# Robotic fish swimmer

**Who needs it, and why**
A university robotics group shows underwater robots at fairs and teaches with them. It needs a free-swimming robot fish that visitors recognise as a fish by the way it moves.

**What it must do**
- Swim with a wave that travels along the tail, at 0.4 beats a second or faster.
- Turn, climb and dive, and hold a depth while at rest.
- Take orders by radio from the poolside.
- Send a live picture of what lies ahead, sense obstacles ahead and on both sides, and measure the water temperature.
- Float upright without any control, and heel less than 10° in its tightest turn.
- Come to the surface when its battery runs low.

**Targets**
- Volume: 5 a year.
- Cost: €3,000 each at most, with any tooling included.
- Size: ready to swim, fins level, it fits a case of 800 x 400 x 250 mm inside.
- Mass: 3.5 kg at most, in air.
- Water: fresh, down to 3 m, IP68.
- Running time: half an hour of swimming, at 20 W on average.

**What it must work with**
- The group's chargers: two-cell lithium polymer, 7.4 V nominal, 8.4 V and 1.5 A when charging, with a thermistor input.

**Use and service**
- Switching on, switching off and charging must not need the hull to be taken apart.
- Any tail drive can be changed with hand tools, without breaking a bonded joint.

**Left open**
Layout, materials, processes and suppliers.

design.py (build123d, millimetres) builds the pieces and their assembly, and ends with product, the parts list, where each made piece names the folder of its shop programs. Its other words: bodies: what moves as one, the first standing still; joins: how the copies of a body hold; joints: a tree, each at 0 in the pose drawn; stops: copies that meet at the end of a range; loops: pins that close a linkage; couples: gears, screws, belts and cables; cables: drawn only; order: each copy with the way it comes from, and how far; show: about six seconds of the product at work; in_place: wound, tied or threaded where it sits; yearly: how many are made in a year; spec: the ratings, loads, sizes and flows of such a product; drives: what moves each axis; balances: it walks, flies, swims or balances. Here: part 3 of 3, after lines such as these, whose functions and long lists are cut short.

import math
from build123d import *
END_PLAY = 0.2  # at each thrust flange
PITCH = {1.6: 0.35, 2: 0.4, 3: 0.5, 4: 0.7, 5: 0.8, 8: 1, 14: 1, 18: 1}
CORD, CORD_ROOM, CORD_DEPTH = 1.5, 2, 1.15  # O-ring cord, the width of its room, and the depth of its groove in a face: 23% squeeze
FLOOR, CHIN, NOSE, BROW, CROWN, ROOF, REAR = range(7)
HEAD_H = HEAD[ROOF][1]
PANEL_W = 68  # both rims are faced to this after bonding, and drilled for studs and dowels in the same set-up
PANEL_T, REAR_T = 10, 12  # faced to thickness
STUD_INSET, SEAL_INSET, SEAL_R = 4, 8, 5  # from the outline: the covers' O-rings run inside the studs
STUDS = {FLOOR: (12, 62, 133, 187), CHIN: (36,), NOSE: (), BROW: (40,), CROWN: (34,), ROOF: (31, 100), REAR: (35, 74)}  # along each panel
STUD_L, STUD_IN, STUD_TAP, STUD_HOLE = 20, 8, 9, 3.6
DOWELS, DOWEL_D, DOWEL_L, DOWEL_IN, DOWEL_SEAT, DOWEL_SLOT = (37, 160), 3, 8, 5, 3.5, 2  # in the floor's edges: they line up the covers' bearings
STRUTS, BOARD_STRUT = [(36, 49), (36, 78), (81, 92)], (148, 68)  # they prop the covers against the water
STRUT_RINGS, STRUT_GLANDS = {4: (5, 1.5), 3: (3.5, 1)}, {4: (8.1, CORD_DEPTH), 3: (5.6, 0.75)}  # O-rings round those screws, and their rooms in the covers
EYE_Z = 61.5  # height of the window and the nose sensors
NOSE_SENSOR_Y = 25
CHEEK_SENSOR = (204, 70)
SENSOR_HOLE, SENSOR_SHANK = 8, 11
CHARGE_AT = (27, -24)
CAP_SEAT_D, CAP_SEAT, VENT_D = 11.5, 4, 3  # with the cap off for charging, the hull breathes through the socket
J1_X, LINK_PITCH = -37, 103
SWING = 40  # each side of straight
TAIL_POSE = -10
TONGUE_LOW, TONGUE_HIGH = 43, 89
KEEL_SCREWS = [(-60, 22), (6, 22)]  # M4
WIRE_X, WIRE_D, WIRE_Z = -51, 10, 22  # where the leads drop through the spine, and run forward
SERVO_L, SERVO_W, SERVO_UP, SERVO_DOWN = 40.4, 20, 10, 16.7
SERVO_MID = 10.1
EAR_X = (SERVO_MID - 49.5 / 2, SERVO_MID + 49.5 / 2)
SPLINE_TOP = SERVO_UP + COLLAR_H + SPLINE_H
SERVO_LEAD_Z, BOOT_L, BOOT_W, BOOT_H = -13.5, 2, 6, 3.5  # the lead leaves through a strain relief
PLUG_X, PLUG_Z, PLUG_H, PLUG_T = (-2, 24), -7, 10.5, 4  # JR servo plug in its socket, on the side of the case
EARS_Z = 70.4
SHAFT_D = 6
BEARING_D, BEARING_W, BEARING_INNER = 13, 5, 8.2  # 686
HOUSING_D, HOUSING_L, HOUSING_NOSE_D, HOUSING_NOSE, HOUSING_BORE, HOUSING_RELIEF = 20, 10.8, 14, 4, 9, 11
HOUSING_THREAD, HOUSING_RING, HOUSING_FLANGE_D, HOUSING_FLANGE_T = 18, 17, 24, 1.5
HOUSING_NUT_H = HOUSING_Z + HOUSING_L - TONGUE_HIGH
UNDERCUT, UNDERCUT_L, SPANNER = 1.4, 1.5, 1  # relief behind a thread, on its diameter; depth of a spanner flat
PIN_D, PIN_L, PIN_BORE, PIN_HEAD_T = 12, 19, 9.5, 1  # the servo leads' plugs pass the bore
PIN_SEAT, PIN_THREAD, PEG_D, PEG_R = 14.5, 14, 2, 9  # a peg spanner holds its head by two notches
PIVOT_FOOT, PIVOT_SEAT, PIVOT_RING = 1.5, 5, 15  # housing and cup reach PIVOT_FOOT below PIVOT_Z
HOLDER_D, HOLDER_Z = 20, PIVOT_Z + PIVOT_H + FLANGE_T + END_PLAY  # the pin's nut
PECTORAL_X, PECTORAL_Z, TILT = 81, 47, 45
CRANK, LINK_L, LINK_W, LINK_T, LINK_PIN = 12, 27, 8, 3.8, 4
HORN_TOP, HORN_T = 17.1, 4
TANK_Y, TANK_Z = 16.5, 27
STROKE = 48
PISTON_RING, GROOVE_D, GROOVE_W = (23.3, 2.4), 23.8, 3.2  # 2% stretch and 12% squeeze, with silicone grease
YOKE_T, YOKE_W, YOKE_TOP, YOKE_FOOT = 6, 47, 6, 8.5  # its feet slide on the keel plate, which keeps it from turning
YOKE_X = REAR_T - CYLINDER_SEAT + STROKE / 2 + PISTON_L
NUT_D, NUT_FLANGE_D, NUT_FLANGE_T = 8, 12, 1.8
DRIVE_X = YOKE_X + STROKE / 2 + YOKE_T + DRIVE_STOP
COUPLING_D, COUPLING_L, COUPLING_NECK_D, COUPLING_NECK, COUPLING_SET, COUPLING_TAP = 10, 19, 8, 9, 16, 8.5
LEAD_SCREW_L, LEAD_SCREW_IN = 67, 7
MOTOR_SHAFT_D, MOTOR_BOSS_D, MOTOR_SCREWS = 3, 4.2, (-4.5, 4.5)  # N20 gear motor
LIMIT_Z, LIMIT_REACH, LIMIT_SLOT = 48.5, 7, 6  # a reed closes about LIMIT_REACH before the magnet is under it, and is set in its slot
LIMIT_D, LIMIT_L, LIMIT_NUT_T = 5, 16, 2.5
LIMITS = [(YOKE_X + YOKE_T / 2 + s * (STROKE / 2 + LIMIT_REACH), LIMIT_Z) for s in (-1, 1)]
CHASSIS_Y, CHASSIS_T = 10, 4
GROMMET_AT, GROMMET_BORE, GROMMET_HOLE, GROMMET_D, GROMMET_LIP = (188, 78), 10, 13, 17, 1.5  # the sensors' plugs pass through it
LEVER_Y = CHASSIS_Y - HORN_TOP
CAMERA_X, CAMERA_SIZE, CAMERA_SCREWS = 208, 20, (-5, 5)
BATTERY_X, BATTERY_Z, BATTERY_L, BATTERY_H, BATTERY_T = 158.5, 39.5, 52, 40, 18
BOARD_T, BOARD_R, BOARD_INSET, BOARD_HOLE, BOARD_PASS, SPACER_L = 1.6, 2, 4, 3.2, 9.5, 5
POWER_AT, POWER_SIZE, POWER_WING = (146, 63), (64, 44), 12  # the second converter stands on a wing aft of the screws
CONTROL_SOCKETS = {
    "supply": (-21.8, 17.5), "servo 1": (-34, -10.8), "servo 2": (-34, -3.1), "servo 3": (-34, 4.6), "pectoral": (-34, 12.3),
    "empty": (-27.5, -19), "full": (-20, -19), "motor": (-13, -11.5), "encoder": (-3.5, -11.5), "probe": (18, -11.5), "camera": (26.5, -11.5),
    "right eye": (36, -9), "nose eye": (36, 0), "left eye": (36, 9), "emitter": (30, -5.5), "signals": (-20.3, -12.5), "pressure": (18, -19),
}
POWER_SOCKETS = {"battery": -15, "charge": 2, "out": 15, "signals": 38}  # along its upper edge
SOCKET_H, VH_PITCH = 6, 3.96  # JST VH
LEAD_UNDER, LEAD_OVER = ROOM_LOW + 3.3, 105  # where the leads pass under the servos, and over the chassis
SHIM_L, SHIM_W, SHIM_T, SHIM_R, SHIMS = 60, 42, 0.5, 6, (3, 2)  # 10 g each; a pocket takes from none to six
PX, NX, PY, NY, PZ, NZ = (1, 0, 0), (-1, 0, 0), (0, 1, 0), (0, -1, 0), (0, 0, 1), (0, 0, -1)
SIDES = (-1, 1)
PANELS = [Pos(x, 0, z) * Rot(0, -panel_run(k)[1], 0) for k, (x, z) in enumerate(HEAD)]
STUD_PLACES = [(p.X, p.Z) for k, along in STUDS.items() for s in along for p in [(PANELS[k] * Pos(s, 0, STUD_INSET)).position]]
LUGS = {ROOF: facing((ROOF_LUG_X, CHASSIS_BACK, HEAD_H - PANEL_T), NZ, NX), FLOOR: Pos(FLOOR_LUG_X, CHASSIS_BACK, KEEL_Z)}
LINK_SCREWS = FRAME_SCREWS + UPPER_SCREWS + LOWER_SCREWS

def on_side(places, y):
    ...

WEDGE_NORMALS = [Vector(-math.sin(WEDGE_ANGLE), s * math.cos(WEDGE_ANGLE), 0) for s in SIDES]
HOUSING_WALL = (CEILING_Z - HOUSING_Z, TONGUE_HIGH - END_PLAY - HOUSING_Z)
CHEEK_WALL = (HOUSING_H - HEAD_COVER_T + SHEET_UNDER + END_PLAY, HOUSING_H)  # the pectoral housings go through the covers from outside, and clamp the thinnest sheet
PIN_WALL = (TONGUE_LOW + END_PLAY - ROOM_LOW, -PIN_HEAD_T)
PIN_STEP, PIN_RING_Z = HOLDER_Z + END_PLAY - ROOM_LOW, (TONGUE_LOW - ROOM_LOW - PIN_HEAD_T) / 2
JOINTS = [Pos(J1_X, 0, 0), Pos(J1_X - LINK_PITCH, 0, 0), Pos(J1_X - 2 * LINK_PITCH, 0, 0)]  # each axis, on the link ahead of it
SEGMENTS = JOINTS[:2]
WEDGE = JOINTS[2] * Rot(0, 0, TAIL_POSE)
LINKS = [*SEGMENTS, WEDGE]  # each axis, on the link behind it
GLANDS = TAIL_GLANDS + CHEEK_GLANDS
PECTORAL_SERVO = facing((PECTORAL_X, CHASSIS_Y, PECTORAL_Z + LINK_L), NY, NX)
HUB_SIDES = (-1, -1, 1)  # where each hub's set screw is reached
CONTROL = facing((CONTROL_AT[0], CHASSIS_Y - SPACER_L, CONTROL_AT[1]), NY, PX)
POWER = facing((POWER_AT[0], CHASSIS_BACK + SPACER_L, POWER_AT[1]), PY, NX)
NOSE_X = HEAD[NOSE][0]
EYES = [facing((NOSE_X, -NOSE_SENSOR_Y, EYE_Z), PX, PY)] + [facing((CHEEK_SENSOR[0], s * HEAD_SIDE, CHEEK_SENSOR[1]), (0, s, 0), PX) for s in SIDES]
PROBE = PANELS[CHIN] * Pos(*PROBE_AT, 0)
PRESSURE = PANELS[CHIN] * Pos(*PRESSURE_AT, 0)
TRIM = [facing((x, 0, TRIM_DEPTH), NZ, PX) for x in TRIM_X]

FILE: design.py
# ---- The product
def copies(name, count, lot=0):
    """The names of count copies; lot 1 gives the next count, and so on."""
    return [f"{name}-{lot * count + k + 1}" for k in range(count)]


def made(material, finish, *names, **more):
    return {name: {"folder": name.lower().replace(" ", "_"), "material": material, "finish": finish, **more} for name in names}


def stainless(size, *names, finish="stainless steel"):
    return {name: {"bought": size, "material": "stainless steel 316", "finish": finish} for name in names}


def unit(name, material, finish, grams, *threads):
    return {"bought": name, "material": material, "finish": finish, "grams": grams, **({"threads": list(threads)} if threads else {})}


def thread(d, start, end, male=False):
    return {"male": male, "d": d, "pitch": PITCH[d], "from": start, "to": end}


def panel_threads(k):
    return [thread(3, (x, s * PANEL_W / 2, STUD_INSET), (x, s * (PANEL_W / 2 - STUD_TAP), STUD_INSET)) for x in STUDS[k] for s in SIDES]


def put(names, way=None, travel=30):
    return {"put": [names] if isinstance(names, str) else names, **({"from": way, "travel": travel} if way else {})}


def guide(names, *moves):
    return {**put(names), "path": list(moves)}


def group(name, *steps):
    return {"group": name, "steps": list(steps)}


def core(d, colour, shift, legs):
    """A wire round the corners of its legs, (body, corners), each bent at three and a half diameters."""
    corners = [(body, Vector(p) + (shift, shift, shift)) for body, points in legs for p in points]
    ways = [(b[1] - a[1]).normalized() for a, b in zip(corners, corners[1:])]
    through = [(*corners[0], ways[0])]
    for (body, p), a, b in zip(corners[1:], ways, ways[1:]):
        back = 3.5 * d * math.tan(math.radians(a.get_angle(b)) / 2)
        through += [(body, p - a * back, a), (body, p + b * back, b)] if back > 0.01 else [(body, p, a)]
    through.append((*corners[-1], ways[-1]))
    return {"d": d, "finish": f"{colour} plastic", "through": [[body, list(p), list(way)] for body, p, way in through]}


def lead(kind, *legs):
    """The cores of a flat lead, side by side."""
    d, *colours = kind
    return [core(d, colour, 0.72 * d * (k - (len(colours) - 1) / 2), legs) for k, colour in enumerate(colours)]


SERVO_LEAD, SENSOR_LEAD, TWIN_LEAD = (1.1, "brown", "red", "orange"), (0.8, "black", "yellow", "red"), (0.8, "black", "red")
ENCODER_LEAD, CHARGE_LEAD = (0.8, "blue", "yellow", "white", "black"), (1.2, "black", "white", "red")
PLUS, MINUS, AUXILIARY, SIGNAL = (2.2, "red"), (2.2, "black"), (1.7, "orange"), (1.2, "white")
GREY, BLACK, RUBBER, ALLOY = "#a9b4b6 plastic", "black anodised aluminium", "black rubber", "aluminium 6061-T6"
TAIL_SERVO = "hobby servo, standard low-profile case, digital, metal gears, potentiometer, 180 degrees of travel, 6 V, 1.5 N m, 83 rpm, 2.2 A"
FIN_SERVO = "hobby servo, standard low-profile case, metal gears, potentiometer, 180 degrees of travel, 6 V, 0.6 N m, 55 rpm, 0.9 A"
# The tank motor may stall on either end stop: its ratio keeps the greased screw's thrust within what the chassis's cemented lug bears
TANK_MOTOR = "N20 gear motor 75:1, high power, with Hall encoder and suppression capacitor, 6 V, 1.6 A, 410 rpm, 0.127 N m at stall"
BODIES = ["head", "segment 2", "segment 3", "segment 4"]
TAIL_JOINTS = ["tail 1", "tail 2", "tail 3"]
PANEL_NAMES = ["Floor panel-1", "Chin panel-1", "Nose panel-1", "Brow panel-1", "Crown panel-1", "Roof panel-1", "Rear wall-1"]
TURNING = ("Tail servo output", "Drive shaft", "Drive hub", "Hub set screw", "Shaft bearing inner", "Pivot O-ring", "Pivot bush")
CARRYING = ("Tail servo case", "Seal housing", "Housing O-ring", "Housing nut", "Shaft bearing outer", "Shaft O-ring", "Shaft bush", "Pivot pin", "Pin holder", "Pin O-ring")
CLOSING = {"Segment O-ring": 1, "Segment cover": 1, "Cover screw": len(LINK_SCREWS), "Lower plate screw": len(KEEL_SCREWS)}
HOUSINGS = copies("Seal housing", 3) + copies("Pectoral housing", 2)
PIVOTS = [*copies("Pivot housing", 2), "Pivot cup-1"]
HEAD_COVERS = ["Right head cover-1", "Left head cover-1"]


def segment_copies(k):
    counts = {"Segment frame": 1, "Upper plate": 1, "Lower plate": 1, "Segment back": 1, "Bracket screw": 2, "Lead plug": 1,
              "Pivot housing": 1, "Pivot housing O-ring": 1, "Pivot housing screw": 2, **CLOSING, **dict.fromkeys(TURNING, 1)}
    next_joint = {"Servo bracket": 2, "Ear screw": 4, **dict.fromkeys(CARRYING, 1)}
    return [c for lot, some in ((k, counts), (k + 1, next_joint)) for name, n in some.items() for c in copies(name, n, lot)]


def gland_steps(n):
    wet = Plane(GLANDS[n - 1]).z_dir
    return group(f"gland {n}", put(HOUSINGS[n - 1]), put([f"Shaft bearing outer-{n}", f"Shaft bearing inner-{n}"], list(-wet)),
                 *[put(f"{name}-{n}", list(wet)) for name in ("Shaft O-ring", "Shaft bush")], put(f"Housing O-ring-{n}", list(wet if n <= len(JOINTS) else -wet)))


def pivot_steps(n, *ring):
    return [group(f"pivot {n}", put(PIVOTS[n - 1]), put(f"Pivot O-ring-{n}", PZ), put(f"Pivot bush-{n}", PZ), *ring), put(f"@pivot {n}", PZ)]


def way_out(n):
    """The neck is open at its front, the other tongues at their right side."""
    return (62, 0, 0) if n == 1 else (0, -60, 0)


def tongue_steps(n):
    return [gland_steps(n), guide(f"@gland {n}", (0, 0, -22), way_out(n)), put(f"Housing nut-{n}", PZ)]


def segment_steps(n):
    return [group(f"upper plate {n}", put(f"Upper plate-{n}"), put(f"Drive hub-{n}", NZ)),
            group(f"link {n}", put(f"Lower plate-{n}"), put(f"Segment frame-{n}", PZ), put(f"@upper plate {n}", PZ), put(f"Segment back-{n}", PY),
                  *pivot_steps(n, put(f"Pivot housing O-ring-{n}", NZ)), put(copies("Pivot housing screw", 2, n - 1), PZ), *tongue_steps(n + 1))]


def joint_steps(n):
    """The link slides over the tongue, and the pin's nut into the gap; pin and shaft then go in from inside the tongue."""
    return [put(f"@link {n}", NX, 80), put(f"Pin holder-{n}", NY, 50), group(f"pin {n}", put(f"Pivot pin-{n}"), put(f"Pin O-ring-{n}", NZ)),
            guide(f"@pin {n}", (0, 0, 22), way_out(n)), guide(f"Drive shaft-{n}", (0, 0, -28), way_out(n)),
            put(f"Hub set screw-{n}", list(Plane(LINKS[n - 1]).y_dir * HUB_SIDES[n - 1]))]


def servo_steps(n):
    """The servo comes in low, is lifted onto its shaft and is screwed fast at once."""
    down = (0, 0, -3.5)
    ready = [put([f"Tail servo case-{n}", f"Tail servo output-{n}"]), put(copies("Servo bracket", 2, n - 1), PY), put(copies("Ear screw", 4, n - 1), PZ)]
    if n == 1:
        return [group("servo 1", *ready, put("Neck tray-1", PY), put(copies("Tray screw", 2), NY)), guide("@servo 1", down, way_out(n)), put(copies("Foot screw", 2), PX)]
    return [group(f"servo {n}", *ready), guide(f"@servo {n}", down, way_out(n)), put(copies("Bracket screw", 2, n - 2), NY, 40), put(f"Lead plug-{n - 1}", NY)]


def tail_steps():
    """The tail is built on the bench. Its two leads are drawn through the pins while the rooms are still empty, and the servos follow."""
    pivot_screws = [put(f"Pivot screw-{j + 1}", list(way.rotate(Axis.Z, TAIL_POSE))) for j, way in enumerate(WEDGE_NORMALS)]
    return [group("tail", put("Neck-1"), put(copies("Neck dowel", 2), PX), *tongue_steps(1), *segment_steps(1), *joint_steps(1), *segment_steps(2), *joint_steps(2),
                  group("wedge top", put("Wedge top-1"), put("Drive hub-3", NZ)),
                  group("link 3", put("Wedge bottom-1"), put("Wedge lid-1", NZ), *pivot_steps(3), *pivot_screws, put("Wedge post-1", PZ), put("@wedge top", PZ)), *joint_steps(3),
                  *servo_steps(3), *servo_steps(2), *servo_steps(1),
                  *[put(copies(name, n, k), NY) for k in range(len(SEGMENTS)) for name, n in CLOSING.items()], put("Neck O-ring-1", PX)),
            put("@tail", NX), put(copies("Neck washer", 4), PX, 10), put(copies("Neck screw", 4), PX, 22)]


def strut_screws(j):
    return put([*copies("Rear strut screw", 2, j), f"Front strut screw-{j + 1}", f"Board strut screw-{j + 1}"], (0, SIDES[j], 0))


def cover_steps(j, *struts):
    """Silicone grease keeps the O-rings in the cover's grooves."""
    out, back = (0, SIDES[j], 0), (0, -SIDES[j], 0)
    rings = [f"Head O-ring-{j + 1}", *copies("Strut O-ring", len(STRUTS), j), f"Board strut O-ring-{j + 1}"]
    return [gland_steps(j + 4), group(f"cover {j + 1}", put(HEAD_COVERS[j]), put(f"@gland {j + 4}", out), put(f"Housing nut-{j + 4}", back),
                                      put(f"Infrared sensor-{j + 2}", out), put(rings, back), *struts),
            put(copies("Cover stud", len(STUD_PLACES), j) + copies("Cover dowel", len(DOWELS), j), out),
            put(f"@cover {j + 1}", out, 75 if struts else 35), put(copies("Cover nut", len(STUD_PLACES), j), out)]


def piston_steps(j):
    aside = (0, 60 * SIDES[j], 0)
    return [guide(f"Tank cylinder-{j + 1}", (6, 0, 0), aside), group(f"piston {j + 1}", put(f"Tank piston-{j + 1}"), put(f"Piston O-ring-{j + 1}", NX)),
            guide(f"@piston {j + 1}", (40, 0, 0), aside)]


def fin_steps(j):
    return [group(f"fin {j + 1}", put(f"Pectoral clamp-{j + 1}"), put(f"Pectoral fin-{j + 1}", PZ), put(f"Pectoral jaw-{j + 1}", PZ), put(copies("Pectoral fin screw", 2, j), PZ)),
            put(f"@fin {j + 1}", (0, SIDES[j], 0)), put(f"Shaft set screw-{j + 2}", PZ)]


def socket(name, y, shift=0):
    """The last two corners of a lead that comes along y to a socket of the control board."""
    u, v = CONTROL_SOCKETS[name]
    top = (CONTROL * Pos(u + shift, v, BOARD_T + SOCKET_H)).position
    return [(top.X, y, top.Z), top]


def power_socket(name, z, shift=0):
    """The last two corners of a lead that comes down from z into its plug on the power board."""
    contact = (POWER * Pos(POWER_SOCKETS[name] - shift, POWER_SIZE[1] / 2 - SOCKET_H, BOARD_T + 3)).position
    return [(contact.X, contact.Y, z), contact]


def through_grommet(y0, y1, aside):
    return [(GROMMET_AT[0] - aside, y, GROMMET_AT[1] + aside) for y in (y0, y1)]


def service_loop(y):
    """A cheek sensor's lead hangs down in the nose, so that its cover can be lifted clear before it is unplugged."""
    return on_side([CHEEK_SENSOR, (CHEEK_SENSOR[0], 30), (GROMMET_AT[0] + 2, 30)], y)


def over_chassis(x, y0, z, y1):
    return [(x, y0, z), (x, y0, LEAD_OVER), (x, y1, LEAD_OVER)]


def servo_outlet(k):
    return (J1_X - k * LINK_PITCH + SERVO_MID + SERVO_L / 2 + BOOT_L, 0, EARS_Z + SERVO_LEAD_Z)


def tail_lead(k, y, *onward):
    """From the servo of joint k to its plug, then down each spine, forward in the lower plate and up through the hollow pivot pin."""
    x, beside, high, back = J1_X - k * LINK_PITCH, -(SERVO_W + PLUG_T) / 2, EARS_Z + PLUG_Z, LEAD_UNDER + 2.5
    ahead, behind = x + EAR_X[1] + 10, x + PLUG_X[0] - 7
    own = [servo_outlet(k), (ahead, *servo_outlet(k)[1:]), (ahead, beside, high), (x + PLUG_X[1], beside, high)]
    legs = [(BODIES[k], [(x + PLUG_X[0], beside, high), (behind, beside, high), (behind, beside, back), (x + LINK_PITCH + WIRE_X, beside, back)])]
    for n in range(k, 0, -1):
        x = J1_X - (n - 1) * LINK_PITCH
        legs += [(BODIES[n], [(x + WIRE_X, y, back if n == k else LEAD_UNDER), (x + WIRE_X, y, WIRE_Z), (x, y, WIRE_Z)]), (BODIES[n - 1], [(x, y, LEAD_UNDER)])]
    return lead(SERVO_LEAD, (BODIES[k], own)) + lead(SERVO_LEAD, *legs, ("head", onward))


def head_lead(kind, *corners):
    return lead(kind, ("head", corners))

def swimming(beats=3, frames=8, swings=(20, 24, 28), lag=65):
    """A wave grows as it runs aft through the tail, while the pectorals tilt and the pistons trim the buoyancy."""
    steps = []
    for k in range(1, beats * frames + 1):
        slow = math.sin(2 * math.pi * k / (beats * frames))
        move = {name: round(swings[j] * math.sin(math.radians(360 * k / frames - lag * j)) - (TAIL_POSE if j == 2 else 0), 1) for j, name in enumerate(TAIL_JOINTS)}
        steps.append({"move": {**move, "pectorals": round(slow * (32 if slow > 0 else 15), 1), "tank": round(slow * 1.7, 1)}, "seconds": 0.25, "steady": True})
    return steps


product = {
    "name": "Robotic fish swimmer",
    "yearly": 5,
    "pieces": {
        **{name: entry for k, copy in enumerate(PANEL_NAMES) for name, entry in made("acrylic", GREY, copy[:-2], threads=panel_threads(k)).items()},
        **made("acrylic", GREY, "Neck", "Mounting lug", "Right head cover", "Left head cover", "Segment frame", "Upper plate", "Lower plate", "Segment cover", "Segment back",
               "Wedge top", "Wedge bottom", "Wedge lid", "Wedge post"),
        **made("acrylic", "clear", "Window pane", "Tank cylinder"),
        **made("foam", "#c4c8bd rubber", "Battery pad"),
        **made("ABS", "black plastic", "Dorsal fin"),  # stiff enough for its overhang, and it takes adhesive
        **made("PP", "black plastic", "Tail fin", "Pectoral fin"),  # stiff enough to carry their load, and about as heavy as water
        **made(ALLOY, "aluminium", "Chassis", "Neck tray", "Servo bracket", "Pectoral lever", "Drive frame"),
        **made(ALLOY, "anodised aluminium", "Tail fin clamp"),
        **made(ALLOY, BLACK, "Drive hub", "Pivot housing", "Pivot cup", "Pectoral clamp", "Pectoral jaw"),
        # The ring nuts are tightened to 1 N m, with neutral silicone in their threads to lock them
        **made(ALLOY, BLACK, "Seal housing", threads=[thread(HOUSING_THREAD, (0, 0, HOUSING_L), (0, 0, HOUSING_WALL[1] + UNDERCUT_L), True)]),
        **made(ALLOY, "anodised aluminium", "Pectoral housing", threads=[thread(HOUSING_THREAD, (0, 0, 0), (0, 0, CHEEK_WALL[0] - UNDERCUT_L), True)]),
        **made(ALLOY, BLACK, "Housing nut", threads=[thread(HOUSING_THREAD, (0, 0, 0), (0, 0, HOUSING_NUT_H))]),
        **made(ALLOY, BLACK, "Pin holder", threads=[thread(PIN_THREAD, (0, 0, 0), (0, 0, TONGUE_LOW - HOLDER_Z))]),
        **made("stainless steel 316", "stainless steel", "Pivot pin", threads=[thread(PIN_THREAD, (0, 0, PIN_STEP), (0, 0, PIN_WALL[0] - UNDERCUT_L), True)]),
        **made("stainless steel 316", "stainless steel", "Drive shaft", "Pectoral shaft", "Trim boss", "Trim shim"),
        **made("stainless steel 304", "stainless steel", "Keel plate", "Trim weight"),
        **made("PTFE", "dark grey plastic", "Shaft bush", "Pivot bush"),
        **made("acetal (POM)", "white plastic", "Cover strut", "Board strut", "Pectoral link", "Tank piston", "Battery cradle"),
        **made("brass C360", "brass", "Yoke"),  # it slides on the stainless keel without galling
        **made("brass C360", "brass", "Lead nut", threads=[thread(4, (0, 0, 0), (0, 0, YOKE_T + NUT_FLANGE_T))]),
        **made("brass C360", "brass", "Coupling", threads=[thread(4, (0, 0, END_PLAY), (0, 0, END_PLAY + COUPLING_TAP))]),
        **made("FR4", "green plastic", "Control board", "Power board"),
        # Cover studs and screws into metal are bought with a nylon locking patch, since liquid thread lock crazes acrylic; the patch is not drawn
        **stainless("ISO4762 M3x20", "Neck screw"),
        **stainless("ISO7089 M3", "Neck washer"),
        **stainless("ISO4762 M3x16", "Keel screw"),
        **stainless("ISO4762 M3x12", "Lug screw", "Foot screw"),
        **stainless("ISO4762 M3x10", "Bracket screw"),
        **stainless("ISO4762 M3x8", "Drive frame screw", "Tray screw"),
        **stainless("ISO7380 M3x16", "Board strut screw"),
        **stainless("ISO4762 M3x6", "Ear screw", "Horn screw"),
        **stainless("ISO7380 M3x10", "Cover screw", "Pectoral fin screw", "Board screw"),
        **stainless("ISO7380 M3x10", "Tail fin screw", finish="black stainless steel"),
        **stainless("ISO7380 M3x8", "Pivot housing screw", finish="black stainless steel"),
        **stainless("ISO7380 M4x16", "Front strut screw", "Weight screw"),
        **stainless("ISO7380 M4x16", "Rear strut screw", finish="black stainless steel"),
        **stainless("ISO7380 M4x12", "Lower plate screw", finish="black stainless steel"),
        **stainless("ISO7380 M4x8", "Pivot screw", finish="black stainless steel"),
        **stainless("ISO4026 M3x8", "Hub set screw"),
        **stainless("ISO4026 M3x4", "Shaft set screw", "Coupling set screw"),
        **stainless("ISO10642 M3x8", "Cradle screw"),
        **stainless("ISO4762 M1.6x3", "Motor screw"),
        **stainless("ISO4762 M2x6", "Camera screw"),
        **stainless("ISO7380 M3x6", "Trim screw"),
        **stainless(f"ISO2338 {DOWEL_D}x{DOWEL_L}", "Cover dowel", "Neck dowel"),
        **stainless("ISO4032 M4", "Lock nut"),
        **stainless("ISO4035 M5", "Switch nut"),
        **stainless(f"ROD M3x{STUD_L}", "Cover stud"),
        **stainless(f"ROD M4x{LEAD_SCREW_L}", "Lead screw"),
        **stainless("BEARING 686", "Shaft bearing outer", "Shaft bearing inner", "Spindle bearing outer", "Spindle bearing inner"),
        **{name: {"bought": f"ORING {bore}x{cord}", "material": "rubber NBR", "finish": RUBBER} for name, (bore, cord) in {
            "Shaft O-ring": (SHAFT_D, CORD), "Pivot O-ring": (PIN_D, CORD), "Pin O-ring": (PIN_D, CORD), "Piston O-ring": PISTON_RING,
            "Housing O-ring": (HOUSING_RING, CORD), "Pivot housing O-ring": (PIVOT_RING, CORD), "Strut O-ring": STRUT_RINGS[4], "Board strut O-ring": STRUT_RINGS[3]}.items()},
        "Yoke magnet": {"bought": "MAGNET 4x10"},
        "Cover nut": unit("flange nut M3, DIN 6923, A4", "stainless steel 316", "stainless steel", 0.7, thread(3, (0, 0, 0), (0, 0, 3.7))),
        "Link screw": unit("shoulder screw 4 x 4, M3, A2", "stainless steel 304", "stainless steel", 1.4, thread(3, (0, 0, 0), (0, 0, -HORN_T), True)),
        "Board spacer": unit("round spacer M3 x 5, bore 3.2, outside 6, nylon", "pa6", "natural white nylon", 0.115),
        "Head O-ring": unit("O-ring 185 x 2, silicone 40 Shore A", "silicone", "#c4c8bd rubber", 2.1),
        "Segment O-ring": unit("O-ring 70 x 1.5, silicone 40 Shore A", "silicone", "#c4c8bd rubber", 0.45),
        "Neck O-ring": unit("O-ring 60 x 1.5, silicone 40 Shore A", "silicone", "#c4c8bd rubber", 0.39),
        "Lead plug": unit("JR servo plug and socket, 3 poles, 3 A", "pa6", "black plastic", 1),
        "Grommet": unit("rubber grommet, bore 10, for a hole of 13 in 4 mm sheet", "rubber EPDM", RUBBER, 0.75),
        "Tail servo case": unit(TAIL_SERVO, "pa6, glass-filled", "black plastic", 50),
        "Tail servo output": unit(TAIL_SERVO, "steel", "steel", 1.2, thread(3, (0, 0, SPLINE_TOP), (0, 0, SPLINE_TOP - 5.5))),
        "Pectoral servo case": unit(FIN_SERVO, "pa6, glass-filled", "black plastic", 43),
        "Pectoral servo output": unit(FIN_SERVO, "brass", "brass", 1.2, thread(3, (0, 0, SPLINE_TOP), (0, 0, SPLINE_TOP - 5.5))),
        "Servo horn": unit("aluminium horn 25T, M3 hole at 12 mm", "aluminium", "aluminium", 1.6, thread(3, (CRANK, 0, HORN_TOP), (CRANK, 0, HORN_TOP - HORN_T))),
        "Tank motor": unit(TANK_MOTOR, "steel", "zinc steel", 10.5, *[thread(1.6, (x, 0, 0), (x, 0, -2)) for x in MOTOR_SCREWS]),
        "Tank motor shaft": unit(TANK_MOTOR, "steel", "steel", 0.8),
        "Limit switch": unit("reed limit switch, M5 barrel, closing at 1.5 mT, 30 V 0.25 A", "pa6", "black plastic", 1.5, thread(LIMIT_D, (0, 0, -LIMIT_L / 2), (0, 0, LIMIT_L / 2), True)),
        "Battery": unit("lithium polymer battery 2S 904050, 7.4 V 2 Ah, 10 A, with protection board, balancer and thermistor", "lithium polymer", "dark blue plastic", 83),
        "Strap": unit("hook and loop strap 10 x 150", "fabric", "black fabric", 1.5),
        "Camera": unit("wireless colour camera 20 x 20 with video transmitter, 6 V 0.9 W", "abs", "black plastic", 18,
                       *[thread(2, (x, CAMERA_SIZE / 2, 0), (x, CAMERA_SIZE / 2 - 4, 0)) for x in CAMERA_SCREWS]),
        "Infrared sensor": unit("reflective infrared obstacle sensor with its own pulsed 850 nm source, potted, 3.3 V 20 mA", "epoxy", "black plastic", 1.6),
        "Infrared emitter": unit("infrared emitter 850 nm, potted, 1.5 V 100 mA", "epoxy", "black plastic", 1),
        "Temperature probe": unit("DS18B20 temperature probe in a 6 mm sleeve, 3.3 V", "stainless steel 316", "stainless steel", 2),
        "Pressure sensor": unit("MS5837-30BA water pressure sensor, potted in an 8 mm sleeve, 3.3 V", "stainless steel 316", "stainless steel", 2),
        "Charging socket": unit("charging socket, 3 poles, female contacts, 30 V 3 A, M8 x 1, rear-mounted, with open insert", "pa6", "black plastic", 1.5, thread(8, (0, 0, 0), (0, 0, -PANEL_T), True)),
        "Socket cap": unit("screw cap M8 x 1 with sealing liner, IP68", "pa6", "black plastic", 0.4, thread(8, (0, 0, 0), (0, 0, END_PLAY - CAP_SEAT))),
    },
    "bodies": {
        "head": PANEL_NAMES,
        "segment 2": segment_copies(0),
        "segment 3": segment_copies(1),
        "segment 4": ["Wedge top-1", "Wedge bottom-1", "Wedge lid-1", "Wedge post-1", "Tail fin-1", "Tail fin clamp-1", *copies("Tail fin screw", 3), *copies("Pivot screw", 2),
                      "Pivot cup-1", *[f"{name}-3" for name in TURNING]],
        "pectoral fins": ["Pectoral shaft-1", "Pectoral lever-1", "Link screw-2", "Shaft bearing inner-4", "Shaft bearing inner-5", *copies("Shaft set screw", 3),
                          *copies("Pectoral clamp", 2), *copies("Pectoral jaw", 2), *copies("Pectoral fin", 2), *copies("Pectoral fin screw", 4)],
        "horn": ["Pectoral servo output-1", "Servo horn-1", "Horn screw-1", "Link screw-1"],
        "link": ["Pectoral link-1"],
        "pistons": ["Yoke-1", "Lead nut-1", "Yoke magnet-1", *copies("Tank piston", 2), *copies("Piston O-ring", 2)],
        "spindle": ["Lead screw-1", "Coupling-1", "Coupling set screw-1", "Lock nut-1", "Spindle bearing inner-1", "Tank motor shaft-1"],
    },
    "joins": [
        # Acrylic cement, on sawn and milled faces only; the pieces are annealed at 80 C before it
        *[[a, b, "glue"] for a, b in zip(PANEL_NAMES, PANEL_NAMES[1:] + PANEL_NAMES[:1])],
        *[[name, "Rear wall-1", "glue"] for name in copies("Tank cylinder", 2)],
        ["Mounting lug-1", "Roof panel-1", "glue"], ["Mounting lug-2", "Floor panel-1", "glue"],
        *[[f"{name}-{n}", f"Segment frame-{n}", "glue"] for n in (1, 2) for name in ("Upper plate", "Lower plate")],
        *[[f"Segment back-{n}", f"{name}-{n}", "glue"] for n in (1, 2) for name in ("Segment frame", "Upper plate", "Lower plate")],
        ["Wedge top-1", "Wedge post-1", "glue"], ["Wedge bottom-1", "Wedge post-1", "glue"], ["Wedge lid-1", "Wedge bottom-1", "glue"],
        # Epoxy
        *[[name, "Nose panel-1", "glue"] for name in ("Infrared sensor-1", "Infrared emitter-1")],
        ["Pressure sensor-1", "Chin panel-1", "glue"],
        ["Temperature probe-1", "Chin panel-1", "glue"], *[[f"Infrared sensor-{j + 2}", name, "glue"] for j, name in enumerate(HEAD_COVERS)],
        *[[name, "Neck-1", "glue"] for name in copies("Neck dowel", 2)],
        *[[name, "Floor panel-1", "glue"] for name in copies("Trim boss", 2) + copies("Cover dowel", 4)],
        *[[f"Drive hub-{n + 1}", name, "glue"] for n, name in enumerate([*copies("Upper plate", 2), "Wedge top-1"])],
        ["Pivot cup-1", "Wedge bottom-1", "glue"], ["Yoke magnet-1", "Yoke-1", "glue"],
        # Neutral silicone sealant, which lets go for a repair
        ["Window pane-1", "Nose panel-1", "glue"], ["Charging socket-1", "Roof panel-1", "glue"],
        *[[f"Lead plug-{n}", f"Tail servo case-{n + 1}", "glue"] for n in (1, 2)],
        # Retaining compound, cured before the pieces meet any acrylic
        *[[f"Shaft bearing outer-{n + 1}", name, "glue"] for n, name in enumerate(HOUSINGS)],
        ["Lead nut-1", "Yoke-1", "glue"], ["Spindle bearing outer-1", "Drive frame-1", "glue"],
        # Elastic polyurethane adhesive
        ["Dorsal fin-1", "Roof panel-1", "glue"],
        # Dry
        *[[f"Shaft bush-{n + 1}", name, "press"] for n, name in enumerate(HOUSINGS)],
        *[[f"Pivot bush-{n + 1}", name, "press"] for n, name in enumerate(PIVOTS)],
        *[["Strap-1", name, "tie"] for name in ("Battery-1", "Battery pad-1", "Battery cradle-1")],  # it closes by hook and loop
    ],
    "joints": [
        *[{"name": name, "type": "hinge", "on": BODIES[k], "moves": BODIES[k + 1], "at": (J1_X - k * LINK_PITCH, 0, EARS_Z), "axis": PZ,
           "range": [s * SWING - (TAIL_POSE if k == 2 else 0) for s in SIDES]} for k, name in enumerate(TAIL_JOINTS)],
        {"name": "pectorals", "type": "hinge", "on": "head", "moves": "pectoral fins", "at": (PECTORAL_X, 0, PECTORAL_Z), "axis": PY, "range": [-TILT, TILT]},
        {"name": "horn", "type": "hinge", "on": "head", "moves": "horn", "at": (PECTORAL_X, 0, PECTORAL_Z + LINK_L), "axis": PY},
        {"name": "link", "type": "hinge", "on": "horn", "moves": "link", "at": (PECTORAL_X + CRANK, LEVER_Y - LINK_T / 2, PECTORAL_Z + LINK_L), "axis": PY},
        {"name": "tank", "type": "slide", "on": "head", "moves": "pistons", "at": (YOKE_X, 0, TANK_Z), "axis": PX, "range": [-STROKE / 2, STROKE / 2]},
        {"name": "spindle", "type": "hinge", "on": "head", "moves": "spindle", "at": (DRIVE_X + BEARING_W / 2, 0, TANK_Z), "axis": PX},
    ],
    "stops": [{"joint": "tank", "at": -STROKE / 2, "between": ["Tank piston-1", "Rear wall-1"]}, {"joint": "tank", "at": STROKE / 2, "between": ["Yoke-1", "Drive frame-1"]}],
    "loops": [{"between": ["link", "pectoral fins"], "at": (PECTORAL_X + CRANK, LEVER_Y - LINK_T / 2, PECTORAL_Z), "axis": PY}],
    "couples": [{"follows": "spindle", "drive": "tank", "ratio": -360 / PITCH[4], "between": ["Lead screw-1", "Lead nut-1"]}],
    "drives": [
        *[{"joint": name, "by": [f"Tail servo case-{k + 1}", f"Tail servo output-{k + 1}"], "rated": 0.5, "peak": 1.5, "speed": 400} for k, name in enumerate(TAIL_JOINTS)],
        {"joint": "pectorals", "by": ["Pectoral servo case-1", "Pectoral servo output-1"], "rated": 0.2, "peak": 0.6, "speed": 300},
        {"joint": "tank", "by": ["Tank motor-1", "Tank motor shaft-1"], "rated": 110, "peak": 250, "speed": 2.8},
    ],
    "balances": True,  # it swims; its keel keeps it upright, without any control
    # Supply rails
    #   7.4 V, 10 A: battery -> 10 A fuse -> MOSFET -> two converters, on the power board; 9.5 A with every drive stalled on a low pack.
    #     A magnet held to the left cover at the start reed for three seconds turns the MOSFET on. A voltage detector on the battery side then
    #     holds it on, whatever the converters do. It lets go at the stop reed, which cuts every drive, at the controller's OFF line, or
    #     when the pack has been under 6.5 V for about a second. At 6.9 V the controller stops the servos, empties the tank and switches off.
    #   Charging: 2S lithium polymer charger ashore (8.4 V, 1.5 A, constant current then constant voltage, thermistor input) -> charging socket
    #     -> 3 A fuse -> battery, which balances itself. The charger sees the pack's voltage and its thermistor; the cap seals the contacts.
    #   6 V, 8 A: TPS568230 -> red lead -> control board -> three tail servos (2.2 A each at stall) and the pectoral servo (0.9 A): 7.5 A.
    #     It runs only while the controller holds its RUN line high. Each servo has a resettable fuse against a short, and a shunt that the
    #     controller reads: after 0.5 s over 1.5 A (pectoral 0.6 A), or 10 s over half that, it drops RUN for 30 s. So does its watchdog.
    #   6 V, 3 A: TPS62933 -> orange lead -> control board -> the tank motor's bridge (1.6 A at stall) and the camera (0.15 A), each behind
    #     its own resettable fuse, and the 3.3 V regulator: 2.05 A. With the servos cut, the fish still hears its radio and can surface.
    #   3.3 V, 0.3 A: regulator on the control board -> ATmega32A, radio, encoder, infrared sensors, emitter (80 mA pulses), temperature probe and pressure sensor.
    # The battery has a four-way JST VH plug whose third way is blocked as a key, so it goes onto neither three-way socket of the 6 V lead.
    # A three-core lead between the boards carries RUN, OFF and the battery's voltage.
    # Each servo takes supply and pulse by its own three-core lead, whose slim keyed Molex SL plug is drawn through the pivot pins before the
    # servos go in. The second and third servo plug into their leads, which stay in place when a servo is changed.
    # The tank motor has two cores to its bridge, and its encoder four to two inputs. Limit switches, infrared sensors and probe each have
    # an input, and the emitter an output; the JST ZH plugs of infrared sensors and emitter pass their 8 mm holes. There is no brake.
    # The pressure sensor has four cores to the controller's I2C lines, and goes in from inside the head, so its plug passes no hole.
    # The plugs on the boards' sockets are not drawn
    "cables": [
        *head_lead(SERVO_LEAD, servo_outlet(0), (17, 0, EARS_Z + SERVO_LEAD_Z), (26, -19, 61), *socket("servo 1", -19)),
        *tail_lead(1, -0.8, (14, -0.8, LEAD_UNDER), (20, -23, 65), (50, -23, 65), *socket("servo 2", -23)),
        *tail_lead(2, 0.8, (24, 0.8, LEAD_UNDER), (27, -27, 59), *socket("servo 3", -27)),
        *head_lead(SERVO_LEAD, (PECTORAL_SERVO * Pos(SERVO_MID + SERVO_L / 2 + BOOT_L, 0, SERVO_LEAD_Z)).position, (44, 23.5, 74), (44, 23.5, 60.5),
                   *over_chassis(99, 23.5, 60.5, -17), *socket("pectoral", -17)),
        *head_lead(TWIN_LEAD, (180.5, -1, 32), (180.5, -1, 44.5), (116, -1, 44.5), (116, -15, 61), *socket("motor", -15)),
        *head_lead(ENCODER_LEAD, (180.5, -4.5, 32), (180.5, -4.5, 44.5), (120, -4.5, 44.5), (118, -22, 63), *socket("encoder", -22)),
        *head_lead(TWIN_LEAD, *on_side(LIMITS[:1], CHASSIS_Y - LIMIT_L / 2), *on_side([LIMITS[0], (LIMITS[0][0], 56)], -18), *socket("empty", -18)),
        *head_lead(TWIN_LEAD, *on_side(LIMITS[1:], CHASSIS_Y - LIMIT_L / 2), *on_side(LIMITS[1:], -4), (122, -18, LIMIT_Z), *socket("full", -18)),
        *head_lead(SENSOR_LEAD, *[(PROBE * Pos(0, -1, z)).position for z in (PANEL_T + 1, 18)], (194, -28, 63.5), *socket("probe", -24)),
        *head_lead(ENCODER_LEAD, *[(PRESSURE * Pos(0, 0, z)).position for z in (SENSOR_SHANK, 25)], (193, -6, 56), *socket("pressure", -6)),
        *head_lead(TWIN_LEAD, (CAMERA_X - CAMERA_SIZE / 2, -4, EYE_Z), (192, -4, EYE_Z), (190, -14, 63), *socket("camera", -14)),
        *head_lead(SENSOR_LEAD, (EYES[1] * Pos(0, 0, -SENSOR_SHANK)).position, *service_loop(-20), (GROMMET_AT[0] + 2, -20, 66), *socket("right eye", -20)),
        *head_lead(SENSOR_LEAD, (EYES[0] * Pos(0, 0, -SENSOR_SHANK)).position, (198, -NOSE_SENSOR_Y, EYE_Z), *socket("nose eye", -NOSE_SENSOR_Y)),
        *head_lead(SENSOR_LEAD, (EYES[2] * Pos(0, 0, -SENSOR_SHANK)).position, *service_loop(21), *through_grommet(21, -16, 1.5), *socket("left eye", -16)),
        *head_lead(TWIN_LEAD, (NOSE_X - SENSOR_SHANK, NOSE_SENSOR_Y, EYE_Z), (200, NOSE_SENSOR_Y, EYE_Z), *through_grommet(25, -28, -1.5), *socket("emitter", -28)),
        *[wire for kind, shift in ((PLUS, 1.5 * VH_PITCH), (SIGNAL, -0.5 * VH_PITCH), (MINUS, -1.5 * VH_PITCH))
          for wire in head_lead(kind, (161 + shift, -29.5, BATTERY_Z + BATTERY_H / 2), (161 + shift, -29.5, 100), *power_socket("battery", 100, shift))],
        *[wire for kind, shift in ((PLUS, -VH_PITCH), (MINUS, 0), (AUXILIARY, VH_PITCH))
          for wire in head_lead(kind, *power_socket("out", LEAD_OVER, shift)[::-1], (131 + shift, -18, LEAD_OVER), *socket("supply", -18, shift))],
        *head_lead(SENSOR_LEAD, *power_socket("signals", LEAD_OVER)[::-1], (POWER_AT[0] - POWER_SOCKETS["signals"], -11, LEAD_OVER), *socket("signals", -11)),
        *head_lead(CHARGE_LEAD, (CHARGE_AT[0], CHARGE_AT[1] + 2, HEAD_H - 14), (CHARGE_AT[0], CHARGE_AT[1] + 2, 96), (CHARGE_AT[0], 32, 101), (115, 32, 101), *power_socket("charge", 101)),
    ],
    "order": [
        put("Floor panel-1"), put(copies("Trim boss", 2), NZ),
        *[put(PANEL_NAMES[k], list(-Plane(PANELS[k]).z_dir)) for k in (REAR, CHIN, NOSE, BROW, CROWN, ROOF)],
        put(["Window pane-1", "Infrared sensor-1", "Infrared emitter-1"], PX), guide("Temperature probe-1", list(Plane(PROBE).z_dir * 17), (0, -30, 0)),
        guide("Pressure sensor-1", list(Plane(PRESSURE).z_dir * 17), (0, -50, 0)),
        guide("Charging socket-1", (0, 0, -12), (0, -30, 0)), put("Socket cap-1", PZ),
        *[guide(f"Mounting lug-{n + 1}", list(Plane(at).z_dir * 4), (0, 40, 0)) for n, at in enumerate(LUGS.values())],
        *piston_steps(0), *piston_steps(1),
        group("chassis", put("Chassis-1"), put("Grommet-1", PY)), guide("@chassis", (0, 0, 1.2), (-4, 0, 0), (0, -70, 0)), put(copies("Lug screw", 2), PY),
        group("keel", put("Keel plate-1"), put("Trim weight-1", PZ), put(copies("Weight screw", 2), PZ)), guide("@keel", (0, 0, 3), (0, -80, 0)), put(copies("Keel screw", 2), PY),
        group("yoke", put("Yoke-1"), put("Lead nut-1", PX), put("Yoke magnet-1", PZ)),
        group("spindle", put("Coupling-1"), put(["Spindle bearing outer-1", "Spindle bearing inner-1"], NX), put("Lead screw-1", NX), put("Lock nut-1", NX, 70)),
        group("tank drive", put("Drive frame-1"), put(["Tank motor-1", "Tank motor shaft-1"], PX), *[guide(f"Motor screw-{j + 1}", (-5, 0, 0), (0, 30 * s, 0)) for j, s in enumerate(SIDES)],
              put("@spindle", NX, 40), put("Coupling set screw-1", NY), put("@yoke", NX, 40)),
        guide("@tank drive", (0, 0, 11.5), (0, -80, 0)), put(copies("Drive frame screw", 2), PY),
        put(copies("Limit switch", 2), NY, 60), put(copies("Switch nut", 2), NY, 50), put(copies("Switch nut", 2, 1), PY),
        *tail_steps(),
        put(["Pectoral servo case-1", "Pectoral servo output-1"], NY, 70), put(copies("Ear screw", 4, 3), NY, 60), put("Servo horn-1", NY, 40), put("Horn screw-1", NY, 40),
        *[put(names, (0, s, 0), 60) for j, (s, board) in enumerate(zip(SIDES, ("Control board-1", "Power board-1"))) for names in (copies("Board spacer", 4, j), board, copies("Board screw", 4, j))],
        guide("Camera-1", (-4, 0, 0), (0, -60, 0)), put(copies("Camera screw", 2), PY),
        put("Battery cradle-1", NY), put(copies("Cradle screw", 2), NY, 40), put("Battery pad-1", NY), put("Battery-1", NY), {"put": ["Strap-1"], "in_place": "tied"},
        *cover_steps(1, put([*copies("Cover strut", len(STRUTS)), "Board strut-1"], NY), strut_screws(1)),
        group("cross shaft", put("Pectoral shaft-1"), put("Pectoral lever-1", NY, 60), put("Shaft set screw-1", PZ)), put("@cross shaft", NY, 100),
        put("Pectoral link-1", NY, 40), put(copies("Link screw", 2), NY, 40),
        *cover_steps(0), strut_screws(0),
        *fin_steps(0), *fin_steps(1),
        *[put(name, list(Plane(WEDGE).y_dir)) for name in ("Tail fin-1", "Tail fin clamp-1")], put(copies("Tail fin screw", 3), list(-Plane(WEDGE).y_dir)),
        put("Dorsal fin-1", PZ),
        *[put(name, NZ) for name in copies("Trim shim", sum(SHIMS))], put(copies("Trim screw", len(TRIM)), NZ),
    ],
    "show": swimming(),
    "spec": {"grams": 3500, "size": [700, None, None], "volts": 7.4, "watts": 20, "run_hours": 0.5, "ip": 68, "depth_m": 3},
}
